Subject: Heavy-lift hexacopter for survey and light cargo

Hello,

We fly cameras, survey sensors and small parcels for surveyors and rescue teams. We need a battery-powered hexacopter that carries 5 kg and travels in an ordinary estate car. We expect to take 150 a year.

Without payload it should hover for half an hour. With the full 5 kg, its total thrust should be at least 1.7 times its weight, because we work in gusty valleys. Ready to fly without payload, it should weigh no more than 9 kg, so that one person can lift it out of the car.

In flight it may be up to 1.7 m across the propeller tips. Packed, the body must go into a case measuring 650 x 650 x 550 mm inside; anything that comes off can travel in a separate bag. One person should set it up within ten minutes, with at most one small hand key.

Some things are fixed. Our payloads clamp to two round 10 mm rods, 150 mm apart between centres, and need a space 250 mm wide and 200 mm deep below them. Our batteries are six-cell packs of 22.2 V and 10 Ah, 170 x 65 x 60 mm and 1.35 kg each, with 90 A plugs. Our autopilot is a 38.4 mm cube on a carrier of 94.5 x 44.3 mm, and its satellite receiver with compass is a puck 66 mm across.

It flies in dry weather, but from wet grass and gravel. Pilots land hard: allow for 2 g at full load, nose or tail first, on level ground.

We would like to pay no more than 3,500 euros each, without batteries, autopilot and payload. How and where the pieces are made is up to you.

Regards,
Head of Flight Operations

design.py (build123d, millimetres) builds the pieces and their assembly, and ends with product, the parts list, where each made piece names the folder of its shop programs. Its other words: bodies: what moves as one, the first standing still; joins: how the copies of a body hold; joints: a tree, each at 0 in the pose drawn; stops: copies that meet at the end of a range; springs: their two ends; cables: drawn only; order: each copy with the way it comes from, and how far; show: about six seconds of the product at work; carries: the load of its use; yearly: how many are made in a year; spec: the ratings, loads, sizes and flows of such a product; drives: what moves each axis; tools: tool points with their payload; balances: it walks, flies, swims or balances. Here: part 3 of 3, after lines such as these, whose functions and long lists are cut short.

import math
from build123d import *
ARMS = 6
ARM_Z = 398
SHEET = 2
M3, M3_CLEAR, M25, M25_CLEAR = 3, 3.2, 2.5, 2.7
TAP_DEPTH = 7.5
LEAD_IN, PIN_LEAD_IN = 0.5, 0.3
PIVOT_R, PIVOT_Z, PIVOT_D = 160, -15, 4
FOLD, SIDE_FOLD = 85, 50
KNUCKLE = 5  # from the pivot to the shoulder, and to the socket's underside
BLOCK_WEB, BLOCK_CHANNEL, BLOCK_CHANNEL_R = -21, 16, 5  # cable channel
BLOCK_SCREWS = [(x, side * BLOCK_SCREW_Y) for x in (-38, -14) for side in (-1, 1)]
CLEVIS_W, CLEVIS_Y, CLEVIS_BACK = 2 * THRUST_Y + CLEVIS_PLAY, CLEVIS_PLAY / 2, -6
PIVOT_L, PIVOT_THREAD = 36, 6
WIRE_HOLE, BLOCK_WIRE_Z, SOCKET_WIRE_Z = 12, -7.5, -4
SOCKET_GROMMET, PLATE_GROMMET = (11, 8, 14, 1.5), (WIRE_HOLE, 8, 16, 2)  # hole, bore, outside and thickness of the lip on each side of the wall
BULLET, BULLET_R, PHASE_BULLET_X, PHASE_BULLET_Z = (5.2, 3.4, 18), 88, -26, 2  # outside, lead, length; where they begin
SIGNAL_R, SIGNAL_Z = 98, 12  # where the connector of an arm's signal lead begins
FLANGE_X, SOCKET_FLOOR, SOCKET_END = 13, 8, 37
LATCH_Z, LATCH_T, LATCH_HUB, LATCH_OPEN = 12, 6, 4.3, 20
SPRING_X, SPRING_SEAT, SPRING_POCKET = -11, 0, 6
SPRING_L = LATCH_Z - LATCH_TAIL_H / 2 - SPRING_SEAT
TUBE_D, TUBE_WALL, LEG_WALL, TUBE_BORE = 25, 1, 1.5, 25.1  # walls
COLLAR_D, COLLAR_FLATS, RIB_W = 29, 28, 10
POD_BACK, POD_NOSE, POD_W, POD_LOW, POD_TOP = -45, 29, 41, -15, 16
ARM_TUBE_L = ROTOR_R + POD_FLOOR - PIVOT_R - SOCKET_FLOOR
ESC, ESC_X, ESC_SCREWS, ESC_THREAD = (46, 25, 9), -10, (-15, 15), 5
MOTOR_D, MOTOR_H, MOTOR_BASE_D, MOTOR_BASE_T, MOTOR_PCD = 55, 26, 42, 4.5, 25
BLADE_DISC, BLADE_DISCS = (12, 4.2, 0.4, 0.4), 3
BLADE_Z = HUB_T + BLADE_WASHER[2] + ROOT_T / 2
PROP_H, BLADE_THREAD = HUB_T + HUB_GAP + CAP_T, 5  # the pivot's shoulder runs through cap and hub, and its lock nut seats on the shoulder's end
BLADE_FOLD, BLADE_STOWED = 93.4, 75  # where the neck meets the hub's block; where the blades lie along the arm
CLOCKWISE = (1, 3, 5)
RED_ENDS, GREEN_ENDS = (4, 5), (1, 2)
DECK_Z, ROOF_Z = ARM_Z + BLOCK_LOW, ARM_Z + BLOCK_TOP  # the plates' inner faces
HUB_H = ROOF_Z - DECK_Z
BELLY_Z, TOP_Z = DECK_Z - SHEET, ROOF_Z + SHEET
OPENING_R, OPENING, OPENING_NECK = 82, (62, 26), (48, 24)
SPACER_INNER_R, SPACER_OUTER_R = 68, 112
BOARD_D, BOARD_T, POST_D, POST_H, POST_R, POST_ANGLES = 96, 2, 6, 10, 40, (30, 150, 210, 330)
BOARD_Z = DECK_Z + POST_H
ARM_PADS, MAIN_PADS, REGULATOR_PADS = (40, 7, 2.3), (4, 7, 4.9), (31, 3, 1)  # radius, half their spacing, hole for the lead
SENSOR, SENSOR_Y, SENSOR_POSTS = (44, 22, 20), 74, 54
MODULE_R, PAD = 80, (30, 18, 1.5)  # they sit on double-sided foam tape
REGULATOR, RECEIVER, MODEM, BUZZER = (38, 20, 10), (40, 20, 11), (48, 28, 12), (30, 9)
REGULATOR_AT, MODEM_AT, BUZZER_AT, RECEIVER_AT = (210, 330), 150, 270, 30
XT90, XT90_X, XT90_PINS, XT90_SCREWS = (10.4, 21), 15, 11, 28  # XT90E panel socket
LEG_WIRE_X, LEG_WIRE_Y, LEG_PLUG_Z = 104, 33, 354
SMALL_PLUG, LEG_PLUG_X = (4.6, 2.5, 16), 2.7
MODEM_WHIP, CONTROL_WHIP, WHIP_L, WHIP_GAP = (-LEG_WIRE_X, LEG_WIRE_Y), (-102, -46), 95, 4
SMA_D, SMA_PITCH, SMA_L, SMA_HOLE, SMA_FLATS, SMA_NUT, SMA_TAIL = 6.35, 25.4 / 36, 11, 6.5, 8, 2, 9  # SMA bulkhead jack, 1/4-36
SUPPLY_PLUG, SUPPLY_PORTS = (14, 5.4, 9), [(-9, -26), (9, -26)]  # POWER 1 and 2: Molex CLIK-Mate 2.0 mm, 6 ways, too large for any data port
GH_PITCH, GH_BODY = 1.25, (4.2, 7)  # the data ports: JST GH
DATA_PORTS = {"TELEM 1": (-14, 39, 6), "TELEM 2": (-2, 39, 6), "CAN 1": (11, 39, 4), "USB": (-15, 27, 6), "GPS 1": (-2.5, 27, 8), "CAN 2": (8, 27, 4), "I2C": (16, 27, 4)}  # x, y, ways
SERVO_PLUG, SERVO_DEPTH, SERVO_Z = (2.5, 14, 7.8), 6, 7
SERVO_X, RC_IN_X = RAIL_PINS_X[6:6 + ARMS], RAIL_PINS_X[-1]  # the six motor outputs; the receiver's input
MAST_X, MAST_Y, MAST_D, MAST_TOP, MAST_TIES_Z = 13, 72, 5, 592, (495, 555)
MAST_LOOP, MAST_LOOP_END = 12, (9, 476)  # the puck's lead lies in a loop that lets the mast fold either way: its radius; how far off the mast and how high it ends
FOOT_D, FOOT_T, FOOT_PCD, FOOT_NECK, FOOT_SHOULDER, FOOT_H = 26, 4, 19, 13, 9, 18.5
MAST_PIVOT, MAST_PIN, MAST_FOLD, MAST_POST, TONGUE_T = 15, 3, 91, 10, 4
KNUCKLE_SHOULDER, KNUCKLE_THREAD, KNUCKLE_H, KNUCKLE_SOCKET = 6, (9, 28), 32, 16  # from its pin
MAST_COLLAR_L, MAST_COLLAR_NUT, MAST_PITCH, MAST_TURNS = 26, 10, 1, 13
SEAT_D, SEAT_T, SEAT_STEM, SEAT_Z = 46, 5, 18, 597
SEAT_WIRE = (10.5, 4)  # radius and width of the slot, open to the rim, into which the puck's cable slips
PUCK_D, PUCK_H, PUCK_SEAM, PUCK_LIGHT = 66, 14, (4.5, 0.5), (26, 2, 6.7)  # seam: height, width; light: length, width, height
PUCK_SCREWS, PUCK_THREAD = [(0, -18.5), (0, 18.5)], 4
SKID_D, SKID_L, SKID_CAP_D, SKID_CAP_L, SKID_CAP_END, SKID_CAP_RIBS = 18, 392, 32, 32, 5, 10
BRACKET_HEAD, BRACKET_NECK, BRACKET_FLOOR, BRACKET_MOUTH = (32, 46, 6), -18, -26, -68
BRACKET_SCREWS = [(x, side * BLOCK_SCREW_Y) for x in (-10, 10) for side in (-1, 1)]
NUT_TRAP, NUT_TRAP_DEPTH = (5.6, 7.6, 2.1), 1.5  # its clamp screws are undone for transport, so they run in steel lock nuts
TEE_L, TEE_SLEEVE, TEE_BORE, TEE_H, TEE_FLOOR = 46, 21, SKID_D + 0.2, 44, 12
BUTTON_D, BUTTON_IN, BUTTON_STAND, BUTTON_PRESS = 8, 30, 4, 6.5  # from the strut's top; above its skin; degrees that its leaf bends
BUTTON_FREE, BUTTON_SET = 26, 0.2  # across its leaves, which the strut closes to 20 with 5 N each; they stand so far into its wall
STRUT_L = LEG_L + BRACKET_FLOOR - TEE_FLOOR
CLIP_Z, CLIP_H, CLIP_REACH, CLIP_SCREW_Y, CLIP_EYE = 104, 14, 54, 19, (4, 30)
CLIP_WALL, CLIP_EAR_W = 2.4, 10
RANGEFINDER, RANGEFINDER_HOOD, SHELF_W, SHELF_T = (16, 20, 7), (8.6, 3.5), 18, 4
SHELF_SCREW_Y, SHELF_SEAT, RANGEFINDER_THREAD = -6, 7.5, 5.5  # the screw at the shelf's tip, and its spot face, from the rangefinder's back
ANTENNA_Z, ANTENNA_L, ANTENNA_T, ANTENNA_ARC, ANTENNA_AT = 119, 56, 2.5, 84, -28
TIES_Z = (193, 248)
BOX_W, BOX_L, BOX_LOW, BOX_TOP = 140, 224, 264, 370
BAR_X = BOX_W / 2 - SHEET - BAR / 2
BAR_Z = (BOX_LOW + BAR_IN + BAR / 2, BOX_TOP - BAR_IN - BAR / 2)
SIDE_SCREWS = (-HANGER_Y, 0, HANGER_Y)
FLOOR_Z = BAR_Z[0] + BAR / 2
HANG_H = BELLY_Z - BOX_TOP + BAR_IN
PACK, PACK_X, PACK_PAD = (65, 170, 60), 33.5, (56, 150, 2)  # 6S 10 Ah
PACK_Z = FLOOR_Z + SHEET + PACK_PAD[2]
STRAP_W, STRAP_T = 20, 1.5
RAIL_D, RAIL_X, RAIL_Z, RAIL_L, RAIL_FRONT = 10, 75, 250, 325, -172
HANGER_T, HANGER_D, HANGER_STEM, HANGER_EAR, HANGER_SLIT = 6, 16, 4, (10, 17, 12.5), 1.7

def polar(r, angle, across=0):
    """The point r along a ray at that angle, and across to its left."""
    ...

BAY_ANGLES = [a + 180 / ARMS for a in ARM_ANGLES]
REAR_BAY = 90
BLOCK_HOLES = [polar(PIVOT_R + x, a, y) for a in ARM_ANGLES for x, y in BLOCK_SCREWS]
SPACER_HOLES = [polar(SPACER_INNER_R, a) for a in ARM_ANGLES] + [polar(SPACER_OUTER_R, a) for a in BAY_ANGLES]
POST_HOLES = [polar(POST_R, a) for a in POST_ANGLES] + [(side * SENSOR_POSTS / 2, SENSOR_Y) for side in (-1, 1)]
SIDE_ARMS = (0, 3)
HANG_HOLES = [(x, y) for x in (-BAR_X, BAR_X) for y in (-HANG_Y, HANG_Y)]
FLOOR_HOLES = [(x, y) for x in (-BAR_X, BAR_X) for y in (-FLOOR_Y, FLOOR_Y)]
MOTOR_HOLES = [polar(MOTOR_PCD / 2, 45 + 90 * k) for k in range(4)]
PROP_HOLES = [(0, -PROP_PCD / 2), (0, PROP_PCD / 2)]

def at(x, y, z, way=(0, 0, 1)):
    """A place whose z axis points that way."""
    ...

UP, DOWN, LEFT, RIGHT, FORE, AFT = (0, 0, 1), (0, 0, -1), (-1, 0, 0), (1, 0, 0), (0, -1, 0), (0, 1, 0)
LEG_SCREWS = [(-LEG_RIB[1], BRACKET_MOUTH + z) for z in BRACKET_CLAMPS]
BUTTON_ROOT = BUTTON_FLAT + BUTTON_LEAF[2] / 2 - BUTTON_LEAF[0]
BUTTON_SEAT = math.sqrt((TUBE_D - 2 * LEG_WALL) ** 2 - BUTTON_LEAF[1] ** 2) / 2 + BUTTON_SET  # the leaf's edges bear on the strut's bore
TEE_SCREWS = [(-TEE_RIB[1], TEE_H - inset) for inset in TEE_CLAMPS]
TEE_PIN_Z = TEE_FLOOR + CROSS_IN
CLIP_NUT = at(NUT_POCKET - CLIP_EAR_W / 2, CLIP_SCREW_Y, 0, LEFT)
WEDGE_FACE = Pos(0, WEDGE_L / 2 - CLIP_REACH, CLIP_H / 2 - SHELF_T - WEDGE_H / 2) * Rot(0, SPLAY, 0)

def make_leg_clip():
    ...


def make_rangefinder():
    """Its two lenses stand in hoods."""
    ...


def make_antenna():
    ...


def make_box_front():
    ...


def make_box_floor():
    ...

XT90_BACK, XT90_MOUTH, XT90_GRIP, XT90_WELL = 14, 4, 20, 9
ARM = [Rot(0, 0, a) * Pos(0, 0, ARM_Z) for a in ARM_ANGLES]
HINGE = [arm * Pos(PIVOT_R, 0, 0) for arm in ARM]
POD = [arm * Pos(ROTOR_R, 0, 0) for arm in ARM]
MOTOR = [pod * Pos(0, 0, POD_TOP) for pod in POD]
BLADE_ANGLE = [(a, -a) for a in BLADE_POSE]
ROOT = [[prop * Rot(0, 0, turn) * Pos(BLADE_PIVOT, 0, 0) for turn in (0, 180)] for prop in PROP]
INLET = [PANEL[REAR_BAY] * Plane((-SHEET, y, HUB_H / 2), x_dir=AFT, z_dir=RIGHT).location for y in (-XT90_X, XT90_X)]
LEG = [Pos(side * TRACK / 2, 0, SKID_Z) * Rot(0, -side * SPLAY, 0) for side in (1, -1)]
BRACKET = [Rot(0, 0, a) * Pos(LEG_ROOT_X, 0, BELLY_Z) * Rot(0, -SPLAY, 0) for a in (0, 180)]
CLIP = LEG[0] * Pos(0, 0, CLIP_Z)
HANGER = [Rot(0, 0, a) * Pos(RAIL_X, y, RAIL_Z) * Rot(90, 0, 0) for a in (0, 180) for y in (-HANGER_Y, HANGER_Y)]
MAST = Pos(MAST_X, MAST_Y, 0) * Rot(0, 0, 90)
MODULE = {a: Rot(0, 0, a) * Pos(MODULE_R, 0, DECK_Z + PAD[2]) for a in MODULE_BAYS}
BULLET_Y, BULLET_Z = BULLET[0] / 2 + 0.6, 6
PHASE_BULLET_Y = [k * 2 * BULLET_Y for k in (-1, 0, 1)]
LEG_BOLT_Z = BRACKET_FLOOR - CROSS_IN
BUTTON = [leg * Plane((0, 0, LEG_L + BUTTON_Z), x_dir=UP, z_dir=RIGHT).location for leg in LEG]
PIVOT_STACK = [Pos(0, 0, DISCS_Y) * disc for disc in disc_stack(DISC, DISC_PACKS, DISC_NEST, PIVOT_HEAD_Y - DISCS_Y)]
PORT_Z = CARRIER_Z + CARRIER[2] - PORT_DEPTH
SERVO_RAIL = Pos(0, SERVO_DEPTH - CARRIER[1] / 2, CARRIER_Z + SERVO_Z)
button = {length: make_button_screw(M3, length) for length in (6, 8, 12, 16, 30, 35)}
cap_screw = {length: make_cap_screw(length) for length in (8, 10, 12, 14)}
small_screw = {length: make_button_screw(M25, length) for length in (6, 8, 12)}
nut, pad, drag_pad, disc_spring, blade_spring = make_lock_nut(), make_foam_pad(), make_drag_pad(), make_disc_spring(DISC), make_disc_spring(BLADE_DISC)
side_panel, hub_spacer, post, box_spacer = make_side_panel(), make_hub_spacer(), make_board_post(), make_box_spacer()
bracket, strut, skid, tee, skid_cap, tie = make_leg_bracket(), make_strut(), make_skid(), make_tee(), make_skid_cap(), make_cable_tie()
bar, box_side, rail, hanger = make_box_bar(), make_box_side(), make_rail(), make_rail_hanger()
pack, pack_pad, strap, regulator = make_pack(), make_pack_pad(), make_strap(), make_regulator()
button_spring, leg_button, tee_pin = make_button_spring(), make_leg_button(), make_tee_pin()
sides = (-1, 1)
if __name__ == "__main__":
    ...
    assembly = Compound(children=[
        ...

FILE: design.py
        *[place * at(RIB_W / 2, y, z, RIGHT) * cap_screw[14] for place in BRACKET for y, z in LEG_SCREWS],  # Leg screw
        *[place * Plane((NUT_TRAP_DEPTH - RIB_W / 2, y, z), x_dir=UP, z_dir=LEFT).location * nut for place in BRACKET for y, z in LEG_SCREWS],  # Leg clamp nut
        *[place * at(COLLAR_FLATS / 2, 0, LEG_BOLT_Z, RIGHT) * button[35] for place in BRACKET],  # Leg bolt
        *[place * at(-COLLAR_FLATS / 2, 0, LEG_BOLT_Z, LEFT) * nut for place in BRACKET],  # Leg nut
        *[place * Pos(0, 0, TEE_FLOOR) * strut for place in LEG],  # Strut
        *[place * tee for place in LEG],  # Tee
        *[place * at(RIB_W / 2, y, z, RIGHT) * cap_screw[10] for place in LEG for y, z in TEE_SCREWS],  # Tee screw
        *[place * Pos(0, 0, TEE_PIN_Z) * Rot(0, 90, 0) * tee_pin for place in LEG],  # Tee pin
        *[place * button_spring for place in BUTTON],  # Button spring
        *[place * at(0, 0, side * BUTTON_SEAT, (0, 0, side)) * leg_button for place in BUTTON for side in sides],  # Leg button
        *[place * at(0, -SKID_L / 2, 0, AFT) * skid for place in LEG],  # Skid
        *[place * at(0, side * (SKID_L / 2 + SKID_CAP_END - SKID_CAP_L), 0, (0, side, 0)) * skid_cap for place in LEG for side in sides],  # Skid cap
        CLIP * make_leg_clip(),  # Leg clip-1
        CLIP * at(CLIP_EAR_W / 2, CLIP_SCREW_Y, 0, RIGHT) * cap_screw[12],  # Clip screw-1
        CLIP * CLIP_NUT * nut,  # Clip nut-1
        CLIP * WEDGE_FACE * make_rangefinder(),  # Rangefinder-1
        CLIP * WEDGE_FACE * Pos(0, SHELF_SCREW_Y, SHELF_SEAT) * small_screw[12],  # Shelf screw-1
        LEG[0] * Pos(0, 0, ANTENNA_Z) * Rot(0, 0, ANTENNA_AT - ANTENNA_ARC / 2) * make_antenna(),  # Antenna-1
        *[LEG[0] * Pos(0, 0, z) * Rot(0, 0, 90) * tie for z in TIES_Z],  # Cable tie

        *[Pos(side * BAR_X, 0, z) * bar for z in BAR_Z for side in sides],  # Box bar
        Pos(0, 0, FLOOR_Z) * make_box_floor(),  # Box floor-1
        *[at(x, y, FLOOR_Z + SHEET) * button[8] for x, y in FLOOR_HOLES],  # Floor screw
        *[Plane.YZ.location * Pos(0, BOX_LOW, x) * box_side for x in (-BOX_W / 2, BOX_W / 2 - SHEET)],  # Box side
        *[at(side * BOX_W / 2, y, z, (side, 0, 0)) * button[8] for side in sides for y in SIDE_SCREWS for z in BAR_Z if y == 0 or z == BAR_Z[1]],  # Side screw
        Plane.XZ.location * Pos(0, BOX_LOW, BOX_L / 2) * make_box_front(),  # Box front-1
        *[at(side * BAR_X, -BOX_L / 2 - SHEET, z, FORE) * button[8] for side in sides for z in BAR_Z],  # Front screw
        *[Pos(x, y, BELLY_Z - HANG_H) * box_spacer for x, y in HANG_HOLES],  # Box spacer
        *[at(x, y, DECK_Z) * button[16] for x, y in HANG_HOLES],  # Box screw
        *[place * hanger for place in HANGER],  # Rail hanger
        *[place * at(BOX_W / 2 - RAIL_X + HANGER_STEM, BAR_Z[0] - RAIL_Z, 0, RIGHT) * button[12] for place in HANGER],  # Hanger screw
        *[place * at(HANGER_EAR[0] / 2, -HANGER_EAR[2], 0, RIGHT) * cap_screw[10] for place in HANGER],  # Rail screw
        *[at(side * RAIL_X, RAIL_FRONT, RAIL_Z, AFT) * rail for side in (1, -1)],  # Rail
        *[Pos(side * PACK_X, 0, FLOOR_Z + SHEET) * pack_pad for side in sides],  # Pack pad
        *[Pos(side * PACK_X, 0, PACK_Z) * pack for side in sides],  # Battery pack
        *[Pos(side * PACK_X, 0, FLOOR_Z) * strap for side in sides],  # Battery strap
    ])

# ======================================================================== Product
def spot(place, x=0, y=0, z=0):
    return [round(v, 3) for v in (place * Pos(x, y, z)).position]


def way(place, direction):
    return [round(v, 5) for v in ((place * Pos(*direction)).position - place.position).normalized()]


def every(piece, count):
    return [f"{piece}-{n + 1}" for n in range(count)]


def share(piece, k, each=1):
    """The copies of a piece that belong to the k-th arm or leg."""
    return [f"{piece}-{k * each + n + 1}" for n in range(each)]


def one(piece, k):
    return f"{piece}-{k + 1}"


def blades(k):
    return share("CW blade" if k in CLOCKWISE else "CCW blade", k // 2, 2)


def block_of(k):
    if k in SIDE_ARMS:
        return one("Side hinge block", SIDE_ARMS.index(k))
    return one("Hinge block", [n for n in range(ARMS) if n not in SIDE_ARMS].index(k))


def pod_ends(k):
    return [one(f"{colour} pod end", arms.index(k)) for colour, arms in (("Red", RED_ENDS), ("Green", GREEN_ENDS)) if k in arms]


def stator_parts(k):
    return [one("Motor base", k), one("Motor stator", k), one("Motor windings", k), *share("Motor bearing outer ring", k, 2)]


def rotor_parts(k):
    return [one("Motor bell", k), one("Motor magnet ring", k), one("Motor shaft", k), one("Motor shaft clip", k), *share("Motor bearing inner ring", k, 2)]


def made(name, material, finish, **more):
    return {name: {"folder": name.lower().replace(" ", "_"), "material": material, "finish": finish, **more}}


def bought(name, what, material, finish, grams, **more):
    return {name: {"bought": what, "material": material, "finish": finish, "grams": grams, **more}}


def standard(what, *names, finish="stainless steel"):
    return {name: {"bought": what, "finish": finish} for name in names}


def thread(male, d, start, end, pitch=None):
    return {"male": male, "d": d, "pitch": pitch or {M25: 0.45, M3: 0.5}[d], "from": list(start), "to": list(end)}


LAMINATE, ALLOY, CARBON, ANODISED = "phenolic laminate", "aluminium 6061-T6", "#2b2b2d plastic", "black anodised"
MOTOR_UNIT = "brushless outrunner motor 5008, 340 KV, 24 slots, 28 poles, 25.2 V, 35 A peak"
BULLET_PAIR = "bullet connector 3.5 mm, 50 A, sleeved pair"
SNAP_BUTTON = f"tube snap button 8 mm, double, for 25 mm tube, on a leaf spring {BUTTON_FREE} wide when free"
CARBON_TUBE = "roll-wrapped carbon fibre tube, 3K twill over 0/90 plies, 70 GPa"
AUTOPILOT_UNIT = "autopilot, Cube Orange on its ADS-B carrier, 5 V 3 W"
PIECES = {
    **made("Top plate", LAMINATE, "#48484b plastic"), **made("Bottom plate", LAMINATE, CARBON),
    **made("Side panel", "ASA", "black plastic"), **made("Plug panel", "PA12", "black plastic"),
    **made("Power board", "FR4", "black plastic"), **made("Foam pad", "foam", "black foam"),
    **made("Hinge block", ALLOY, ANODISED), **made("Side hinge block", ALLOY, ANODISED),
    **made("Arm socket", ALLOY, ANODISED), **made("Latch", "aluminium 7075-T6", "aluminium"),
    **made("Latch spring", "stainless steel 304", "stainless steel"), **made("Drag pad", ALLOY, ANODISED),
    **made("Motor pod", ALLOY, ANODISED), **made("Pod lid", ALLOY, ANODISED),
    **made("Red pod end", "ASA", "#e0322f plastic", folder="pod_end"), **made("Green pod end", "ASA", "#12925a plastic", folder="pod_end"),
    **made("Propeller hub", ALLOY, ANODISED), **made("Propeller cap", ALLOY, ANODISED),
    **made("CCW blade", "PA6-GF30", "#343436 plastic"), **made("CW blade", "PA6-GF30", "#343436 plastic"),
    **made("Leg bracket", ALLOY, ANODISED),
    **made("Tee", ALLOY, ANODISED), **made("Skid cap", "rubber EPDM", "black rubber"), **made("Leg clip", "PA12", "black plastic"),
    **made("Box bar", ALLOY, ANODISED), **made("Box floor", LAMINATE, CARBON), **made("Box side", LAMINATE, "#3c3a3b plastic"), **made("Box front", LAMINATE, "#3c3a3b plastic"),
    **made("Rail hanger", ALLOY, ANODISED), **made("Pack pad", "rubber EPDM", "black rubber"),
    **made("Mast foot", ALLOY, ANODISED),
    **made("Mast knuckle", ALLOY, ANODISED, threads=[thread(True, MAST_POST, (0, 0, KNUCKLE_THREAD[0]), (0, 0, KNUCKLE_THREAD[1]), MAST_PITCH)]),
    # The collar is brass under its black, so that it doesn't gall on the knuckle
    **made("Mast collar", "brass C360", "black paint", threads=[thread(False, MAST_POST, (0, 0, MAST_COLLAR_L - MAST_COLLAR_NUT), (0, 0, MAST_COLLAR_L), MAST_PITCH)]),
    **made("Mast", "aluminium 7075-T6", ANODISED), **made("Puck seat", "PA12", "black plastic"),

    **bought("Arm tube", f"{CARBON_TUBE}, 25 x 23 x {ARM_TUBE_L}", "carbon fibre", CARBON, 34),
    **bought("Strut", f"{CARBON_TUBE}, 25 x 22 x {STRUT_L:.0f}", "carbon fibre", CARBON, 61),
    **bought("Skid", f"{CARBON_TUBE}, 18 x 15 x {SKID_L}", "carbon fibre", CARBON, 47),
    **bought("Rail", f"{CARBON_TUBE}, 10 x 8 x {RAIL_L}", "carbon fibre", CARBON, 14),
    **bought("Motor base", MOTOR_UNIT, "aluminium", ANODISED, 19, threads=[thread(False, M3, (x, y, 0), (x, y, MOTOR_BASE_T)) for x, y in MOTOR_HOLES]),
    **bought("Motor stator", MOTOR_UNIT, "electrical steel", "dark grey paint", 52),
    **bought("Motor windings", MOTOR_UNIT, "copper", "copper", 34),
    **bought("Motor bearing outer ring", MOTOR_UNIT, "bearing steel", "steel", 2.8),
    **bought("Motor bearing inner ring", MOTOR_UNIT, "bearing steel", "steel", 1.2),
    **bought("Motor shaft", MOTOR_UNIT, "stainless steel", "steel", 6),
    **bought("Motor shaft clip", MOTOR_UNIT, "spring steel", "blackened steel", 0.3),
    **bought("Motor magnet ring", MOTOR_UNIT, "steel and neodymium", "black paint", 33),
    **bought("Motor bell", MOTOR_UNIT, "aluminium", ANODISED, 11, threads=[thread(False, M3, (x, y, MOTOR_H), (x, y, MOTOR_H - 5)) for x, y in PROP_HOLES]),
    **bought("Speed controller", "brushless speed controller 40 A, 6S, limited to 35 A in the motor and 30 A from the supply, on a tapped heat spreader", "FR4 and aluminium", "black plastic", 26,
             threads=[thread(False, M25, (x, 0, 0), (x, 0, ESC_THREAD)) for x in ESC_SCREWS]),
    **bought("Battery pack", "smart lithium polymer battery pack 6S 22.2 V 10 Ah 25C, with balancer, short-circuit protection and thermistor", "pouch cells", "#3a3a44 plastic", 1350),
    **bought("Battery strap", "hook-and-loop battery strap 20 x 550", "webbing", "black fabric", 9, flexible=True),

    **bought("Power socket", "XT90E-M panel connector, 90 A, with brass nuts", "PA66 and brass", "#f0c419 plastic", 11, threads=[thread(False, M25, (0, y, 0), (0, y, -4)) for y in (-XT90_SCREWS / 2, XT90_SCREWS / 2)]),
    **bought("Power plug", "XT90-S anti-spark plug, 90 A", "PA66", "#f0c419 plastic", 9),
    **bought("Current sensor", "Hall current and voltage sensor module 200 A, two inputs", "FR4", "black plastic", 42),
    **bought("Regulator", "step-down regulator module 5.3 V 3 A, 6S input, short-circuit protected", "FR4", "black plastic", 14),
    **bought("Modem", "900 MHz telemetry modem module 5 V 1 W, with a coaxial socket", "FR4 and aluminium", "aluminium", 18),
    **bought("Whip socket", "SMA bulkhead connector, jack on an RG178 pigtail", "brass", "brass", 3.5, threads=[thread(True, SMA_D, (0, 0, 0), (0, 0, -SMA_L), SMA_PITCH)]),
    **bought("Whip nut", "SMA panel nut 1/4-36", "brass", "brass", 0.4, threads=[thread(False, SMA_D, (0, 0, 0), (0, 0, SMA_NUT), SMA_PITCH)]),
    **bought("Whip antenna", "whip antenna 900 MHz, quarter wave, SMA plug", "TPU and brass", "black rubber", 8, threads=[thread(False, SMA_D, (0, 0, 0), (0, 0, SMA_L - SHEET - WHIP_GAP), SMA_PITCH)]),
    **bought("Control antenna", "whip antenna 2.4 GHz, half-wave sleeve dipole, SMA plug", "TPU and brass", "black rubber", 7, threads=[thread(False, SMA_D, (0, 0, 0), (0, 0, SMA_L - SHEET - WHIP_GAP), SMA_PITCH)]),
    **bought("Receiver", "2.4 GHz radio control receiver module 5 V, with diversity on two antennas", "ABS", "black plastic", 12),
    **bought("Buzzer", "piezo buzzer 30 mm, 5 V", "ABS", "black plastic", 5),
    **bought("Autopilot carrier", AUTOPILOT_UNIT, "ABS", "black plastic", 41),
    **bought("Autopilot cube", AUTOPILOT_UNIT, "aluminium", "#f5782a paint", 32),
    **bought("Supply plug", "Molex CLIK-Mate 2.0 mm connector, 6 crimp terminals, 3 A each", "PA66 and tinned bronze", "#77736c plastic", 0.7),
    **bought("Signal plug", "JST GH 1.25 mm connector, 6 crimp terminals", "PA66 and tinned bronze", "#77736c plastic", 0.3),
    **bought("Bus plug", "JST GH 1.25 mm connector, 4 crimp terminals", "PA66 and tinned bronze", "#77736c plastic", 0.2),
    **bought("Servo plug", "servo connector 2.54 mm, 3 crimp terminals", "PA66 and gilt brass", "black plastic", 0.4),
    **bought("Servo block plug", "servo connector 2.54 mm, 3 x 6 housing, 18 crimp terminals", "PA66 and gilt brass", "black plastic", 2.4),
    **bought("GNSS puck", "GNSS receiver module with compass, CAN, 5 V", "PC-ABS", "#2e2e32 plastic", 49, threads=[thread(False, M25, (x, y, 0), (x, y, PUCK_THREAD)) for x, y in PUCK_SCREWS]),
    **bought("Rangefinder", "laser rangefinder module 5 V, 12 m, with a brass insert", "ABS", "black plastic", 6,
             threads=[thread(False, M25, (0, SHELF_SCREW_Y, 0), (0, SHELF_SCREW_Y, -RANGEFINDER_THREAD))]),
    **bought("Antenna", "self-adhesive flexible on-metal antenna 2.4 GHz, inverted F with its own ground plane", "polyimide on foam", "white plastic", 3),
    **bought("Cable tie", "cable tie 2.5 x 160, nylon, 80 N", "pa66", "black plastic", 0.45, flexible=True),
    **bought("Loom cable tie", "cable tie 2.5 x 100, nylon, 80 N", "pa66", "black plastic", 0.15, flexible=True),
    **bought("Mast cable tie", "cable tie 2.5 x 100, nylon, 80 N", "pa66", "black plastic", 0.15, flexible=True),
    **bought("Arm connector", BULLET_PAIR, "brass", "black plastic", 1.6), **bought("Phase connector", BULLET_PAIR, "brass", "black plastic", 1.6),
    **bought("Signal connector", "miniature round connector, 3 pins, keyed, in-line pair", "PA66 and gilt brass", "black plastic", 0.8),
    **bought("Antenna connector", "MMCX coaxial connector, in-line pair", "brass", "black plastic", 1.2),
    **bought("Rangefinder connector", "miniature round connector, 4 pins, in-line pair", "PA66 and gilt brass", "black plastic", 0.8),
    **bought("Plate grommet", "rubber grommet for a 12 mm hole, 12 x 8, 2 mm panel", "rubber EPDM", "black rubber", 0.95),
    **bought("Block grommet", "rubber sleeve grommet for a 12 hole, bore 9, 15 long", "rubber EPDM", "black rubber", 0.9),
    **bought("Socket grommet", "rubber grommet for an 11 mm hole, 11 x 8, 3 mm panel", "rubber EPDM", "black rubber", 0.55),
    **bought("Arm pivot", f"shoulder screw 4 x {PIVOT_L}, M3, hardened", "stainless steel 420", "stainless steel", 4.6, threads=[thread(True, M3, (0, 0, -PIVOT_L), (0, 0, -PIVOT_L - PIVOT_THREAD))]),
    **bought("Thrust washer", "vulcanised fibre washer M4, 4.3 x 9 x 0.8", "vulcanised fibre", "black plastic", 0.05),
    **bought("Disc spring", "disc spring DIN 2093, 12 x 4.2 x 0.6, free height 1, 557 N", "spring steel 51CrV4", "blackened steel", 0.47, flexible=True),
    # The disc springs bear on the pivot washer's rim, outside the drag pad; it is hardened so that it stays flat.
    **bought("Pivot washer", "large washer ISO7093 M4, 12 x 1, hardened and tempered, 300 HV", "steel C45", "blackened steel", 0.78),
    **bought("Button spring", SNAP_BUTTON, "spring steel", "blackened steel", 4.6, flexible=True), **bought("Leg button", SNAP_BUTTON, "steel", "blackened steel", 2.5),
    **bought("Tee pin", "slotted spring pin ISO 8752 3 x 30, heavy duty", "stainless spring steel 301", "blackened steel", 1, flexible=True),
    **bought("Blade pivot", "shoulder screw 4 x 12, M3, low head, hardened", "stainless steel 420", "stainless steel", 1.9, threads=[thread(True, M3, (0, 0, -PROP_H), (0, 0, -PROP_H - BLADE_THREAD))]),
    **bought("Blade washer", "ptfe washer M4, 4.3 x 13 x 0.5", "ptfe", "white plastic", 0.13),
    **bought("Blade shim", "shim washer 4.3 x 13 x 0.2", "stainless steel 304", "stainless steel", 0.19),
    **bought("Blade spring", "disc spring DIN 2093, 12 x 4.2 x 0.4, free height 0.8, 178 N", "spring steel 51CrV4", "blackened steel", 0.31, flexible=True),
    **bought("Hub spacer", "aluminium hexagon standoff M3 x 36, female both ends, 5.5 across flats", "aluminium", ANODISED, 2.3,
             threads=[thread(False, M3, (0, 0, z), (0, 0, z + depth)) for z, depth in ((0, TAP_DEPTH), (HUB_H, -TAP_DEPTH))]),
    **bought("Board post", "aluminium round spacer M3 x 10, threaded, outside 6", "aluminium", "plain aluminium", 0.6, threads=[thread(False, M3, (0, 0, 0), (0, 0, POST_H))]),
    **bought("Box spacer", "aluminium round spacer M3 x 8, plain, outside 6", "aluminium", "plain aluminium", 0.44),
    # Screws in tapped holes are set with medium threadlocker. The cross bolts are shear pins, and their lock nuts are only snug.
    **standard("ISO2338 4x30", "Latch pin"), **standard("ISO2338 3x8", "Mast pin"),
    **standard("ISO10511 M3", "Pivot nut", "Cross nut", "Blade nut", "Leg nut", "Leg clamp nut", "Clip nut"),
    **standard("ISO7380 M2.5x6", "Inlet screw", "Controller screw"), **standard("ISO7380 M2.5x8", "Lid screw", "Puck screw"), **standard("ISO7380 M2.5x12", "Shelf screw"),
    **standard("ISO7380 M3x6", "Post screw", "Board screw", "Foot screw"),
    **standard("ISO7380 M3x8", "Bottom screw", "Top screw", "Floor screw"), **standard("ISO7380 M3x30", "Bracket screw"),
    **standard("ISO7380 M3x8", "Side screw", "Front screw", finish="blackened steel"), **standard("ISO7380 M3x12", "Hanger screw", finish="blackened steel"),
    **standard("ISO7380 M3x16", "Propeller screw", "Box screw"), **standard("ISO7380 M3x35", "Cross bolt", "Leg bolt"),
    **standard("ISO4762 M3x8", "Motor screw"), **standard("ISO4762 M3x14", "Leg screw"),
    **standard("ISO4762 M3x10", "Socket screw", "Pod screw", "Tee screw"),
    **standard("ISO4762 M3x10", "Rail screw", finish="blackened steel"), **standard("ISO4762 M3x12", "Clip screw"),
}

LEGS = ("left leg", "right leg")
LEG_GEAR = ["Leg clip-1", "Clip screw-1", "Clip nut-1", "Rangefinder-1", "Shelf screw-1", "Antenna-1", *every("Cable tie", 2)]
LEG_OUT = 420
BUTTONS = {leg: {f"{leg} button {n}": BUTTON_PRESS for n in (1, 2)} for leg in LEGS}
TOP_PLUGS, SERVO_PLUGS = [copy for piece in ("Supply plug", "Signal plug", "Bus plug") for copy in every(piece, 2)], ["Servo block plug-1", "Servo plug-1"]
BODIES = {"frame": ["Bottom plate-1"], "mast": ["Mast knuckle-1", "Mast-1", "Puck seat-1", "GNSS puck-1", *every("Puck screw", 2), *every("Mast cable tie", 2)], "mast collar": ["Mast collar-1"]}
JOINTS = [
    {"name": "mast", "type": "hinge", "on": "frame", "moves": "mast", "at": spot(MAST, z=TOP_Z + MAST_PIVOT), "axis": FORE, "range": [-MAST_FOLD, MAST_FOLD],
     "after": {"mast collar": 360 * MAST_TURNS}, "holds_by": ["Mast collar-1", "Mast foot-1"]},
    {"name": "mast collar", "type": "screw", "on": "mast", "moves": "mast collar", "at": spot(MAST, z=TOP_Z), "axis": UP, "pitch": MAST_PITCH,
     "range": [0, 360 * (MAST_PIVOT + KNUCKLE_H - FOOT_SHOULDER) / MAST_PITCH], "comes_out": True},
]
STOPS = [*[{"joint": "mast", "at": end, "between": ["Mast knuckle-1", "Mast foot-1"]} for end in (-MAST_FOLD, MAST_FOLD)],
         {"joint": "mast collar", "at": 0, "between": ["Mast collar-1", "Mast foot-1"]}]
JOINS = [
    # Knuckle, mast and seat are bonded in a jig that holds the seat's two holes square to the pin, so that the compass faces the nose.
    ["Mast pin-1", "Mast foot-1", "press"], ["Mast-1", "Mast knuckle-1", "glue"], ["Puck seat-1", "Mast-1", "glue"],
    ["Leg clip-1", "Strut-1", "clamp"], ["Rangefinder-1", "Leg clip-1", "glue"], ["Antenna-1", "Strut-1", "glue"],
    *[[tie, "Strut-1", "tie"] for tie in every("Cable tie", 2)], *[[tie, "Mast-1", "tie"] for tie in every("Mast cable tie", 2)],
    ["Plate grommet-1", "Bottom plate-1", "snap"],
    *[[plug, "Autopilot carrier-1", "press"] for plug in TOP_PLUGS + SERVO_PLUGS],
    *[[one("Rail", n // 2), one("Rail hanger", n), "clamp"] for n in range(len(HANGER))],
]
MODULES = [*every("Regulator", 2), "Modem-1", "Buzzer-1", "Receiver-1"]
MODULE_PADS = every("Foam pad", len(MODULES))
AUTOPILOT_PADS = every("Foam pad", len(MODULES) + 2)[-2:]
for tape, unit in zip(MODULE_PADS, MODULES):
    JOINS += [[tape, "Bottom plate-1", "glue"], [unit, tape, "glue"]]
for tape in AUTOPILOT_PADS:
    JOINS += [[tape, "Top plate-1", "glue"], ["Autopilot carrier-1", tape, "glue"]]
for i, leg in enumerate(LEGS):
    BODIES[leg] = [one("Strut", i), one("Tee", i), one("Skid", i), *share("Tee screw", i, 2), one("Tee pin", i), one("Button spring", i), *share("Skid cap", i, 2), *(LEG_GEAR if i == 0 else [])]
    JOINTS.append({"name": leg, "type": "slide", "on": "frame", "moves": leg, "at": spot(BRACKET[i], z=BRACKET_FLOOR), "axis": way(LEG[i], DOWN), "range": [0, LEG_OUT],
                   "comes_out": True, "lifted": True, "after": BUTTONS[leg], "holds_by": [one("Leg bracket", i), one("Strut", i)]})
    for name, copy, side in zip(BUTTONS[leg], share("Leg button", i, 2), (-1, 1)):  # its hole guides each button, while the spring's bend gives along the strut
        BODIES[name] = [copy]
        JOINTS.append({"name": name, "type": "hinge", "on": leg, "moves": name, "at": spot(BUTTON[i], BUTTON_ROOT, 0, side * TUBE_D / 2), "axis": way(BUTTON[i], (0, side, 0)),
                       "range": [0, BUTTON_PRESS], "flexes": one("Button spring", i)})
    STOPS.append({"joint": leg, "at": 0, "between": [one("Strut", i), one("Leg bracket", i)]})
    JOINS += [[one("Tee", i), one("Strut", i), "clamp"], [one("Tee", i), one("Skid", i), "glue"], [one("Tee pin", i), one("Tee", i), "press"],
              *[[cap, one("Skid", i), "press"] for cap in share("Skid cap", i, 2)],
              [one("Power plug", i), one("Power socket", i), "press"], [one("Pack pad", i), "Box floor-1", "glue"],
              [one("Battery strap", i), one("Battery pack", i), "tie"], [one("Battery strap", i), "Box floor-1", "tie"]]
SPRINGS, DRIVES, STOWED = [], [], []
for k in range(ARMS):
    arm, hook, rotor = f"arm {k + 1}", f"latch {k + 1}", f"rotor {k + 1}"
    BODIES[arm] = [one("Arm socket", k), *share("Thrust washer", k, 2), one("Socket grommet", k), one("Arm tube", k), one("Socket screw", k), *share("Cross bolt", k, 2), *share("Cross nut", k, 2),
                   one("Motor pod", k), one("Pod screw", k), one("Pod lid", k), *share("Lid screw", k, 4), one("Speed controller", k), *share("Controller screw", k, 2),
                   *share("Phase connector", k, 3), *pod_ends(k), *share("Motor screw", k, 4), *stator_parts(k)]
    BODIES[hook] = [one("Latch", k)]
    BODIES[rotor] = [*rotor_parts(k), one("Propeller hub", k), one("Propeller cap", k), *share("Propeller screw", k, 2), *share("Blade washer", k, 4),
                     *[copy for piece in ("Blade pivot", "Blade nut", "Blade shim") for copy in share(piece, k, 2)], *share("Blade spring", k, 2 * BLADE_DISCS)]
    STOWED.append({f"blade {k + 1}{name}": side * BLADE_STOWED - pose for name, side, pose in zip("ab", (1, -1), BLADE_ANGLE[k])})
    # The two side arms lie over the legs, and fold past SIDE_FOLD only with these out. The hinge's drag keeps any arm where it is put, and the latch locks it when up.
    first = {"lifted": True, "after": {hook: LATCH_OPEN, **BUTTONS[LEGS[0]], **BUTTONS[LEGS[1]], **dict.fromkeys(LEGS, LEG_OUT)}} if k in SIDE_ARMS else {"after": {hook: LATCH_OPEN, **STOWED[k]}}
    JOINTS += [
        {"name": hook, "type": "hinge", "on": "frame", "moves": hook, "at": spot(HINGE[k], z=LATCH_Z), "axis": way(HINGE[k], FORE), "range": [0, LATCH_OPEN]},
        {"name": arm, "type": "hinge", "on": "frame", "moves": arm, "at": spot(HINGE[k], z=PIVOT_Z), "axis": way(HINGE[k], AFT), "range": [0, FOLD],
         "holds_by": [one("Latch", k), one("Arm socket", k)], **first},
        {"name": rotor, "type": "hinge", "on": arm, "moves": rotor, "at": spot(MOTOR[k]), "axis": DOWN if k in CLOCKWISE else UP},
    ]
    STOPS += [*[{"joint": arm, "at": end, "between": [one("Arm socket", k), block_of(k)]} for end in (0, FOLD)],
              {"joint": hook, "at": 0, "between": [one("Latch", k), one("Arm socket", k)]}, {"joint": hook, "at": LATCH_OPEN, "between": [one("Latch", k), block_of(k)]}]
    for name, copy, root, pose, washer in zip("ab", blades(k), ROOT[k], BLADE_ANGLE[k], share("Blade washer", k, 4)[1::2]):
        blade, ends = f"blade {k + 1}{name}", [-BLADE_FOLD - pose, BLADE_FOLD - pose]
        BODIES[blade] = [copy]
        JOINTS.append({"name": blade, "type": "hinge", "on": rotor, "moves": blade, "at": spot(root, z=BLADE_Z), "axis": UP, "range": ends, "holds_by": [washer, copy]})
        STOPS += [{"joint": blade, "at": end, "between": [copy, one("Propeller hub", k)]} for end in ends]
    SPRINGS.append({"copy": one("Latch spring", k), "from": ["frame", spot(HINGE[k], SPRING_X, 0, SPRING_SEAT)], "to": [hook, spot(HINGE[k], SPRING_X, 0, SPRING_SEAT + SPRING_L)]})
    # 340 rpm/V gives 0.028 N m/A: 0.55 N m at 20 A and 0.95 at 35 A. The propeller takes 0.48 N m for 20 N at 3,800 rpm, and 0.9 for 38 N at 5,200 rpm and 19 V.
    # The autopilot scales full throttle to those 19 V at any charge, and the controller limits the current.
    DRIVES.append({"joint": rotor, "by": [one("Motor stator", k), one("Motor magnet ring", k)], "rated": 0.55, "peak": 0.95, "speed": 5200 * 6, "brake": False})
    JOINS += [[one("Latch pin", k), block_of(k), "press"], [one("Arm socket", k), one("Arm tube", k), "clamp"], [one("Motor pod", k), one("Arm tube", k), "clamp"],
              [one("Block grommet", k), block_of(k), "press"], [one("Socket grommet", k), one("Arm socket", k), "snap"],
              *[[washer, one("Arm socket", k), "glue"] for washer in share("Thrust washer", k, 2)], *[[end, one("Motor pod", k), "glue"] for end in pod_ends(k)]]


# ---- Order of assembly
def put(copies, direction=None, travel=30, place=Location(), **more):
    step = {"put": [copies] if isinstance(copies, str) else copies, **more}
    return {**step, "from": way(place, direction), "travel": travel} if direction else step


def group(name, *steps):
    return {"group": name, "steps": list(steps)}


def arm_steps(k):
    """The arm is built aside, from the pod inward, and pinned and latched to its block on the bench; the block's chin then drops into the bottom plate."""
    a, (inner_bolt, outer_bolt), (inner_nut, outer_nut), (fore_washer, aft_washer) = ARM[k], share("Cross bolt", k, 2), share("Cross nut", k, 2), share("Thrust washer", k, 2)
    return [
        group(f"lid {k + 1}", put(one("Pod lid", k)), put(one("Speed controller", k), UP), put(share("Controller screw", k, 2), DOWN, 15)),
        group(f"socket {k + 1}", put(one("Arm socket", k)), put(one("Socket grommet", k), RIGHT, 35, a)),
        # The clamps are tightened with motor face and pivot lying true on a flat jig, which sets the rotor upright.
        group(f"arm {k + 1}", put(one("Motor pod", k)), put(stator_parts(k) + rotor_parts(k), UP), put(share("Motor screw", k, 4), DOWN, 45),
              put(one("Arm tube", k), LEFT, 40, a), put(outer_bolt, FORE, 45, a), put(outer_nut, AFT, 15, a), put(one("Pod screw", k), AFT, 20, a),
              put(f"@socket {k + 1}", LEFT, 40, a), put(fore_washer, FORE, 10, a), put(aft_washer, AFT, 10, a),
              put(inner_bolt, FORE, 45, a), put(inner_nut, AFT, 15, a), put(one("Socket screw", k), AFT, 20, a),
              put(share("Phase connector", k, 3), DOWN), put(f"@lid {k + 1}", DOWN), put(share("Lid screw", k, 4), DOWN, 15), *[put(end, RIGHT, 25, a) for end in pod_ends(k)]),
        group(f"pivot {k + 1}", put(one("Arm pivot", k)), *[put(copy, FORE, 46, a) for copy in (*reversed(share("Disc spring", k, len(PIVOT_STACK))), one("Pivot washer", k))]),
        group(f"hinge {k + 1}", put(block_of(k)), put(one("Block grommet", k), RIGHT, 30, a), put(f"@arm {k + 1}", RIGHT, 30, a),
              put(one("Drag pad", k), AFT, 10, a), put(f"@pivot {k + 1}", AFT, 50, a), put(one("Pivot nut", k), FORE, 12, a),
              put(one("Latch spring", k), UP), put(one("Latch", k), UP), put(one("Latch pin", k), AFT, 35, a), put(one("Loom cable tie", k), in_place="tied")),
        put(f"@hinge {k + 1}", UP, 45), put(share("Bottom screw", k, len(BLOCK_SCREWS)), DOWN), put([*share("Arm connector", k, 2), one("Signal connector", k)], UP),
    ]


def leg_steps(i):
    """The leg is built aside, round its snap button, and is screwed to the hub with its bracket on. Its skid is bonded against a stop that centres it."""
    leg, (front_cap, rear_cap), buttons = LEG[i], share("Skid cap", i, 2), share("Leg button", i, 2)
    pinched = {copy: [round((BUTTON_STAND + LEG_WALL + LEAD_IN) * v, 3) for v in way(BUTTON[i], inward)] for copy, inward in zip(buttons, (UP, DOWN))}
    gear = [put("Leg clip-1", DOWN, CLIP_Z, leg), put("Clip nut-1", LEFT, 15, leg), put("Clip screw-1", RIGHT, 25, leg), put("Rangefinder-1", DOWN, 15), put("Shelf screw-1", UP, 15),
            put("Antenna-1", (*polar(1, ANTENNA_AT), 0), 20, leg), put(every("Cable tie", 2), in_place="tied")]
    return [
        group(f"bracket {i + 1}", put(one("Leg bracket", i)), put(one("Leg bolt", i), RIGHT, 45, BRACKET[i]), put(one("Leg nut", i), LEFT, 15, BRACKET[i])),
        group(LEGS[i], put([one("Button spring", i), *buttons]), put(one("Strut", i), DOWN, 80, leg, aside=pinched), *(gear if i == 0 else []),
              put(one("Tee", i), DOWN, 45, leg), put(one("Tee pin", i), RIGHT, 35, leg), put(share("Tee screw", i, 2), RIGHT, 20, leg),
              put(one("Skid", i), AFT, SKID_L), put(front_cap, FORE, 35), put(rear_cap, AFT, 35),
              put(f"@bracket {i + 1}", UP, 55, leg, aside=pinched), put(share("Leg clamp nut", i, 2), LEFT, 10, BRACKET[i]), put(share("Leg screw", i, 2), RIGHT, 20, BRACKET[i])),
        put(f"@{LEGS[i]}", DOWN), put(share("Bracket screw", i, len(BRACKET_SCREWS)), UP, 50),
    ]


def propeller_steps(k):
    """Built upside down on its two pivots, which centre the washers.

    Its blades are paired within 0.05 g, and it is balanced on a mandrel to 2 g mm by sanding the heavier one's underside.
    """
    washers, springs = share("Blade washer", k, 4), share("Blade spring", k, 2 * BLADE_DISCS)
    stack = (*[springs[n::BLADE_DISCS] for n in reversed(range(BLADE_DISCS))], share("Blade shim", k, 2), washers[1::2], blades(k), washers[::2], one("Propeller hub", k), share("Blade nut", k, 2))
    return [
        group(f"propeller {k + 1}", put(one("Propeller cap", k)), put(share("Blade pivot", k, 2), UP), *[put(layer, DOWN) for layer in stack]),
        put(f"@propeller {k + 1}", UP), put(share("Propeller screw", k, 2), UP),
    ]


PLATE_SCREWS = len(BLOCK_HOLES + SPACER_HOLES)
ORDER = [
    put("Bottom plate-1"), put(every("Board post", len(POST_HOLES)), UP), put(every("Post screw", len(POST_HOLES)), DOWN),
    put(["Power board-1", "Current sensor-1"], UP), put(every("Board screw", len(POST_HOLES)), UP),
    put(every("Hub spacer", len(SPACER_HOLES)), UP, 45), put(every("Bottom screw", PLATE_SCREWS)[len(BLOCK_HOLES):], DOWN),
    put(every("Whip socket", 2), UP), put(every("Whip nut", 2), DOWN, 15), put("Plate grommet-1", UP), put(MODULE_PADS, UP, 45), put(MODULES, UP, 45),
    *[step for k in range(ARMS) for step in arm_steps(k)],
    *[step for i in range(2) for step in leg_steps(i)],
    group("box", put("Box floor-1"), put(share("Box bar", 0, 2), DOWN), put(every("Floor screw", 4), UP), put(every("Pack pad", 2), UP),
          put("Box side-1", LEFT), put("Box side-2", RIGHT), put(share("Box bar", 1, 2), UP), put(share("Side screw", 0, 4), LEFT), put(share("Side screw", 1, 4), RIGHT),
          put("Box front-1", FORE), put(every("Front screw", 4), FORE),
          *[step for i, side in enumerate((RIGHT, LEFT)) for step in (put(share("Rail hanger", i, 2), side), put(share("Hanger screw", i, 2), side),
                                                                     put(one("Rail", i), FORE, RAIL_L), put(share("Rail screw", i, 2), side))]),
    put(every("Box spacer", 4), DOWN), put("@box", DOWN, 100), put(every("Box screw", 4), UP, 55),
    group("plug panel", put("Plug panel-1"), put(every("Power socket", 2), FORE), put(every("Inlet screw", 4), AFT)),
    put("@plug panel", UP, 45), put(every("Side panel", ARMS - 1), UP, 45),
    group("top", put("Top plate-1"), put("Mast foot-1", UP), put(every("Foot screw", 4), DOWN)),
    put("@top", UP), put(every("Top screw", PLATE_SCREWS), UP),
    put(["Antenna connector-1", "Rangefinder connector-1"], AFT, 15), put(["Whip antenna-1", "Control antenna-1"], DOWN, 15),
    put(AUTOPILOT_PADS, UP), put(["Autopilot carrier-1", "Autopilot cube-1"], UP), put(TOP_PLUGS, UP), *[put(plug, FORE, 15) for plug in SERVO_PLUGS],
    put("Mast knuckle-1", UP), put("Mast pin-1", AFT, 15), put("Mast collar-1", UP, 45), put("Mast-1", UP), put("Puck seat-1", UP), put("GNSS puck-1", UP),
    put(every("Puck screw", 2), DOWN, 15), put(every("Mast cable tie", 2), in_place="tied"),
    *[step for k in range(ARMS) for step in propeller_steps(k)],
    put(every("Battery pack", 2), AFT, 220), put(every("Battery strap", 2), in_place="tied"), put(every("Power plug", 2), AFT),
]

# ---- Electrics
# 22.2 V rail, 65 A in a loaded hover and 180 A at most: two 6S packs in parallel, 10 AWG to the XT90 inlets (90 A each) and the current sensor, 8 AWG to the power board.
#   The packs are charged and flown as a pair, and plugged in only within 0.2 V of each other.
#   Each speed controller (40 A) draws 30 A at most for its motor's 35: a 40 A fuse on the board, a 50 A connector and a 14 AWG pair through block, socket and tube; three 16 AWG phase leads.
#   In-line connectors on every lead, which pass the grommets one by one, let an arm or a motor be changed without soldering; an arm's are reached through the top plate's openings.
# 5.3 V rails, 3 A each: two regulators, each behind a 3 A fuse on the board, feed POWER 1 and POWER 2 by CLIK-Mate plugs, with two 3 A contacts to each pole.
#   The current sensor's lead ends in the plug of POWER 1: it takes its 5 V there, and gives current and pack voltage to the two middle contacts.
#   GH ports feed and read the modem (TELEM 1, 6 ways), buzzer (USB, 6 ways), GNSS puck (CAN 1, 4 ways) and rangefinder (I2C, 4 ways).
#   The servo rail commands the six controllers (MAIN 1 to 6, by one 3 x 6 plug), and feeds and reads the receiver (RC IN).
#   The modem has a coaxial lead to its whip. The receiver has two, to its own whip and to the antenna on the opposite leg, and listens to the stronger.
# There are no brakes, encoders or fans. The radio's motor-stop command cuts the drives; pulling both plugs isolates them.
RED_LEAD, BLACK_LEAD = "#b3201c rubber", "black rubber"
POLES_OF = ((1, RED_LEAD), (-1, BLACK_LEAD))


def run(body, place, *stations):
    """Stations (x, y, z, direction) of a lead, given in the frame of that place."""
    return [[body, spot(place, x, y, z), way(place, direction)] for x, y, z, direction in stations]


def lead(d, finish, *runs):
    return {"d": d, "finish": finish, "through": [station for stations in runs for station in stations]}


def down_the_arm(k, y, z, terminal_y):
    """From the block's channel across the hinge, under both cross bolts, to the speed controller. Its waves in the tube give the 18 mm that folding takes.

    y and z are its place in the loom.
    """
    low = SOCKET_WIRE_Z + z - 1.5
    waves = [(SOCKET_END + 29 * n, y, low + 12 * (n % 2), RIGHT) for n in range(9)]
    return (run("frame", HINGE[k], *[(x, y, BLOCK_WIRE_Z + z, RIGHT) for x in (BLOCK_WEB - 4, CLEVIS_BACK - 2)])
            + run(f"arm {k + 1}", HINGE[k], *[(x, y, SOCKET_WIRE_Z + z, RIGHT) for x in (KNUCKLE - 1, SOCKET_FLOOR + 1)], *waves)
            + run(f"arm {k + 1}", POD[k], (POD_BACK - 8, y, low, RIGHT), (ESC_X - ESC[0] / 2, terminal_y, -7, RIGHT)))


def from_port(port, height, x, y):
    """Up out of a plug of that height on the autopilot, over, and down through the top plate at x, y."""
    (px, py), top = port[:2], PORT_Z + height
    aim = Vector(x - px, y - py).normalized()
    return run("frame", WORLD, (px, py, top, UP), (px + 9 * aim.X, py + 9 * aim.Y, top + 9, aim), (x, y, TOP_Z + 2, DOWN))


def from_rail(x):
    return run("frame", SERVO_RAIL, (x, -SERVO_PLUG[1], 0, FORE))


def to_module(bay, size):
    return run("frame", MODULE[bay], (6 - size[0] / 2, 0, size[2] + 1, DOWN))


WORLD, BOARD_TOP = Location(), BOARD_Z + BOARD_T
BAY = {a: Rot(0, 0, a) for a in BAY_ANGLES}
CABLES = []
for k, pin in zip((4, 3, 2, 1, 0, 5), SERVO_X):
    arm, pad_z, past = ARM[k], BOARD_TOP - ARM_Z, 5.5 if k in (2, 3, 4) else -5.5
    for side, colour in POLES_OF:
        y = side * ARM_PADS[1]
        CABLES.append(lead(3.4, colour, run("frame", arm, (ARM_PADS[0], y, pad_z, UP), (ARM_PADS[0] + BULLET_Z - pad_z, y, BULLET_Z, RIGHT), (SPACER_INNER_R + 1, y, BULLET_Z, RIGHT),
                                            *[(BULLET_R + x, side * BULLET_Y, BULLET_Z, RIGHT) for x in (0, BULLET[2])]),
                           down_the_arm(k, side * 1.75, -1.1, side * 5)))
    rail = from_rail(pin) + run("frame", WORLD, (1.6 * pin, -76, ROOF_Z + 1, DOWN))
    if k in RED_ENDS:
        inside = run("frame", arm, (82, 2.2 * past, 10, (1, -past / 4, 0)))
    else:
        inside = run("frame", WORLD, (1.6 * pin, -66, ARM_Z + 7, AFT), (1.6 * pin, -30, ARM_Z + 12, AFT)) + run("frame", arm, (SPACER_INNER_R - 18, past, 12, RIGHT), (SPACER_INNER_R + 12, past, 12, RIGHT))
    CABLES.append(lead(2, BLACK_LEAD, rail, inside, run("frame", arm, *[(SIGNAL_R + x, 0, SIGNAL_Z, RIGHT) for x in (0, SMALL_PLUG[2])]), down_the_arm(k, 0, 1.2, 0)))
    for y, spread in zip((-3, 0, 3), PHASE_BULLET_Y):
        CABLES.append(lead(2.4, BLACK_LEAD, run(f"arm {k + 1}", POD[k], (ESC_X + ESC[0] / 2, y, -7, RIGHT), (21.5, y, 1.5, UP), (13, y, 10, LEFT),
                                                *[(PHASE_BULLET_X + x, spread, PHASE_BULLET_Z, LEFT) for x in (BULLET[2], 0)], (-36.7, y, 10.2, UP),
                                                (-28.5, y, POD_TOP + 2.4, RIGHT), (-MOTOR_BASE_D / 2, y, POD_TOP + 2.4, RIGHT))))
for inlet_place, pack_side in zip(INLET, (1, -1)):
    for side, colour in POLES_OF:
        pin_y, loop, beside_strap = side * XT90_PINS / 2, 175 + 6 * side, pack_side * (PACK_X + STRAP_W / 2 + 6)
        CABLES += [
            lead(5, colour, run("frame", WORLD, (beside_strap, PACK[1] / 2, PACK_Z + 44 - 6 * side, AFT), (beside_strap, 135, PACK_Z + 44 - 6 * side, AFT),
                                (pack_side * (PACK_X + XT90_X) / 2, loop, 360, UP)), run("frame", inlet_place, (0, pin_y, XT90_MOUTH + XT90_GRIP, DOWN))),
            lead(5, colour, run("frame", inlet_place, (0, pin_y, -XT90_BACK, DOWN)), run("frame", WORLD, (pack_side * XT90_X, SENSOR_Y + SENSOR[1] / 2, BOARD_Z + 9.5 + pin_y, FORE))),
        ]
for side, colour in POLES_OF:
    CABLES.append(lead(6.5, colour, run("frame", BAY[REAR_BAY], (SENSOR_Y - SENSOR[1] / 2, side * MAIN_PADS[1], BOARD_Z + 16, LEFT), (MAIN_PADS[0] + 21, side * MAIN_PADS[1], BOARD_Z + 16, LEFT),
                                        (MAIN_PADS[0], side * MAIN_PADS[1], BOARD_TOP + 1, (-1, 0, -2)))))
    for a in REGULATOR_AT:
        y = side * REGULATOR_PADS[1]
        CABLES.append(lead(1.6, colour, run("frame", BAY[a], (REGULATOR_PADS[0], y, BOARD_TOP, UP), (REGULATOR_PADS[0] + 7, y, BOARD_TOP + 7, RIGHT), (POST_R + 2, y, BOARD_TOP + 7, RIGHT),
                                            (MODULE_R - REGULATOR[0] / 2, y, BOARD_Z - 1, RIGHT))))
GH_H, SUPPLY_H = GH_BODY[1], SUPPLY_PLUG[2]
for port, height, a, size in (*[(port, SUPPLY_H, a, REGULATOR) for port, a in zip(SUPPLY_PORTS, REGULATOR_AT)], (DATA_PORTS["TELEM 1"], GH_H, MODEM_AT, MODEM)):
    CABLES.append(lead(2.5, BLACK_LEAD, from_port(port, height, *polar(MODULE_R + 6 - size[0] / 2, a)), to_module(a, size)))
SENSE_X, SENSE_Y = SUPPLY_PORTS[0][0] - 4, SUPPLY_PORTS[0][1]
BUZZER_X, BUZZER_Y, _ = DATA_PORTS["USB"]
CAN_X, CAN_Y, _ = DATA_PORTS["CAN 1"]
LOOP_Z = PORT_Z + GH_H + MAST_LOOP
CABLES += [
    lead(2.5, BLACK_LEAD, from_rail(RC_IN_X), run("frame", WORLD, (RC_IN_X + 9, -65, 423, RIGHT), (RC_IN_X + 18, -54, 420, AFT), (RC_IN_X + 18, 10, 420, AFT),
                                                  (46, 26.5, 424, (1, 0.6, 0)), (*polar(MODULE_R + 6 - RECEIVER[0] / 2, RECEIVER_AT), ROOF_Z, DOWN)), to_module(RECEIVER_AT, RECEIVER)),
    lead(1.8, BLACK_LEAD, run("frame", MODULE[MODEM_AT], (MODEM[0] / 2 - 6, 5, MODEM[2], UP), (MODEM[0] / 2 - 2, 14, MODEM[2] + 9, (0.4, 1, 0))), run("frame", WORLD, (*MODEM_WHIP, DECK_Z + SMA_TAIL, DOWN))),
    lead(1.8, BLACK_LEAD, run("frame", MODULE[RECEIVER_AT], (-RECEIVER[0] / 2, -7, 8, LEFT)), run("frame", BAY[RECEIVER_AT], (42, -7, ARM_Z + 7, LEFT), (-30, 0, ARM_Z + 7, LEFT), (-95, 10, ARM_Z + 4, LEFT)),
         run("frame", WORLD, (*CONTROL_WHIP, DECK_Z + SMA_TAIL, DOWN))),
    lead(2, BLACK_LEAD, run("frame", WORLD, (BUZZER_X, BUZZER_Y, PORT_Z + GH_H, UP), (BUZZER_X - 8, BUZZER_Y, 442, LEFT), (-32, 12, 428, (0, -1, -0.6)), (-32, -20, 420, FORE),
                            (-27, -68, 424, FORE), (-22, -OPENING_R, ROOF_Z, DOWN)), run("frame", MODULE[BUZZER_AT], (4, -10, BUZZER[1], DOWN))),
    lead(2.5, BLACK_LEAD, run("frame", WORLD, (SENSE_X, SENSE_Y, PORT_Z + SUPPLY_H, UP), (SENSE_X - 10, SENSE_Y, 449, LEFT), (-42, 0, 440, (0, 1, -0.3)), (-52, 46, 428, (-0.4, 1, -0.4)),
                              (*polar(OPENING_R, 150, -22), ROOF_Z, DOWN), (-48, 68, BOARD_Z + 9, (1, 0.5, 0)), (-SENSOR[0] / 2, SENSOR_Y, BOARD_Z + 12, RIGHT))),
    lead(2.5, BLACK_LEAD, run("frame", WORLD, (CAN_X, CAN_Y, PORT_Z + GH_H, UP), (CAN_X - MAST_LOOP, CAN_Y, LOOP_Z, LEFT), (CAN_X - 2 * MAST_LOOP, CAN_Y + MAST_LOOP, LOOP_Z, AFT)),
         run("mast", MAST, (-MAST_LOOP_END[0], 0, MAST_LOOP_END[1], UP), *[(-MAST_D / 2 - 1.4, 0, z, UP) for z in (MAST_TIES_Z[0], SEAT_Z - SEAT_STEM - 18)],
             (-SEAT_WIRE[0], 0, SEAT_Z - 2, UP), (-SEAT_WIRE[0], 0, SEAT_Z + SEAT_T, UP))),
]
BESIDE = TUBE_D / 2 + 1.4
TO_ANTENNA, TO_RANGEFINDER = (run("frame", WORLD, *[(LEG_WIRE_X + x, LEG_WIRE_Y, z, DOWN) for z in (DECK_Z + PLATE_GROMMET[3], LEG_PLUG_Z)]) for x in (LEG_PLUG_X, -LEG_PLUG_X))

CABLES += [
    lead(1.8, BLACK_LEAD, run("frame", MODULE[RECEIVER_AT], (RECEIVER[0] / 2, -4, 8, RIGHT), (RECEIVER[0] / 2 + 8, -12, 9, FORE)), TO_ANTENNA,
         run(LEGS[0], LEG[0], (1.4, BESIDE, 290, DOWN), (1.4, BESIDE, TIES_Z[0] - 2, DOWN), (*polar(BESIDE, 52), ANTENNA_Z + ANTENNA_L - 4, (0.6, -0.5, -1)),
             (*polar(BESIDE, ANTENNA_AT + ANTENNA_ARC / 2), ANTENNA_Z + ANTENNA_L - 16, (0.2, -0.8, -1)))),
    lead(2.5, BLACK_LEAD, from_port(DATA_PORTS["I2C"], GH_H, *polar(OPENING_R, 30, -22)),
         TO_RANGEFINDER, run(LEGS[0], LEG[0], (-1.4, BESIDE, 290, DOWN), (-1.4, BESIDE, TIES_Z[0] - 4, DOWN), (5, CLIP_EYE[1] + 5, CLIP_Z + 32, DOWN)),
         run(LEGS[0], CLIP, (*CLIP_EYE, 6, DOWN), (*CLIP_EYE, -6, DOWN), (-9, 19, -16, (-1, -1, 0)), (-17, -2, -13, FORE)),
         run(LEGS[0], CLIP * WEDGE_FACE, (0, RANGEFINDER[1] / 2, -RANGEFINDER[2] / 2, FORE))),
]

ROTORS = [f"rotor {k + 1}" for k in range(ARMS)]
LATCHES = [f"latch {k + 1}" for k in range(ARMS)]
product = {
    "name": "Heavy-lift hexacopter",
    "yearly": 150,
    "pieces": PIECES,
    "bodies": BODIES,
    "joins": JOINS,
    "joints": JOINTS,
    "stops": STOPS,
    "springs": SPRINGS,
    "drives": DRIVES,
    "cables": CABLES,
    "order": ORDER,
    "balances": True,
    "tools": [{"on": "Rail-1", "at": [0, 0, RAIL_Z], "payload_kg": 5}],
    "carries": [{"on": every("Rail", 2), "newtons": 50}],
    "show": [
        {"move": {**dict.fromkeys(ROTORS, 360), **{f"blade {k + 1}{n}": -a for k in range(ARMS) for n, a in zip("ab", BLADE_ANGLE[k])}}, "seconds": 1},
        {"move": dict.fromkeys(ROTORS, 2880), "seconds": 2.5, "steady": True},
        {"move": {**dict.fromkeys(LATCHES, LATCH_OPEN), "mast collar": 360 * MAST_TURNS, **{blade: angle for pair in STOWED for blade, angle in pair.items()}}, "seconds": 1},
        {"move": {**{f"arm {k + 1}": SIDE_FOLD if k in SIDE_ARMS else FOLD for k in range(ARMS)}, "mast": 90}, "seconds": 1.2},
        {"move": {**{f"arm {k + 1}": 0 for k in range(ARMS)}, "mast": 0}, "seconds": 1},
        {"move": {**dict.fromkeys(LATCHES, 0), "mast collar": 0, **{f"blade {k + 1}{n}": 0 for k in range(ARMS) for n in "ab"}}, "seconds": 0.8},
    ],
    # Mass with packs and without payload; power and endurance in that hover.
    "spec": {"grams": 7200, "size": [None, None, SEAT_Z + SEAT_T + PUCK_H], "volts": 22.2, "watts": 700, "run_hours": 0.5,
             "loads": [{"on": "Motor pod-1", "newtons": 38, "way": list(UP), "at": spot(MOTOR[0])}]},  # one rotor's full thrust
}
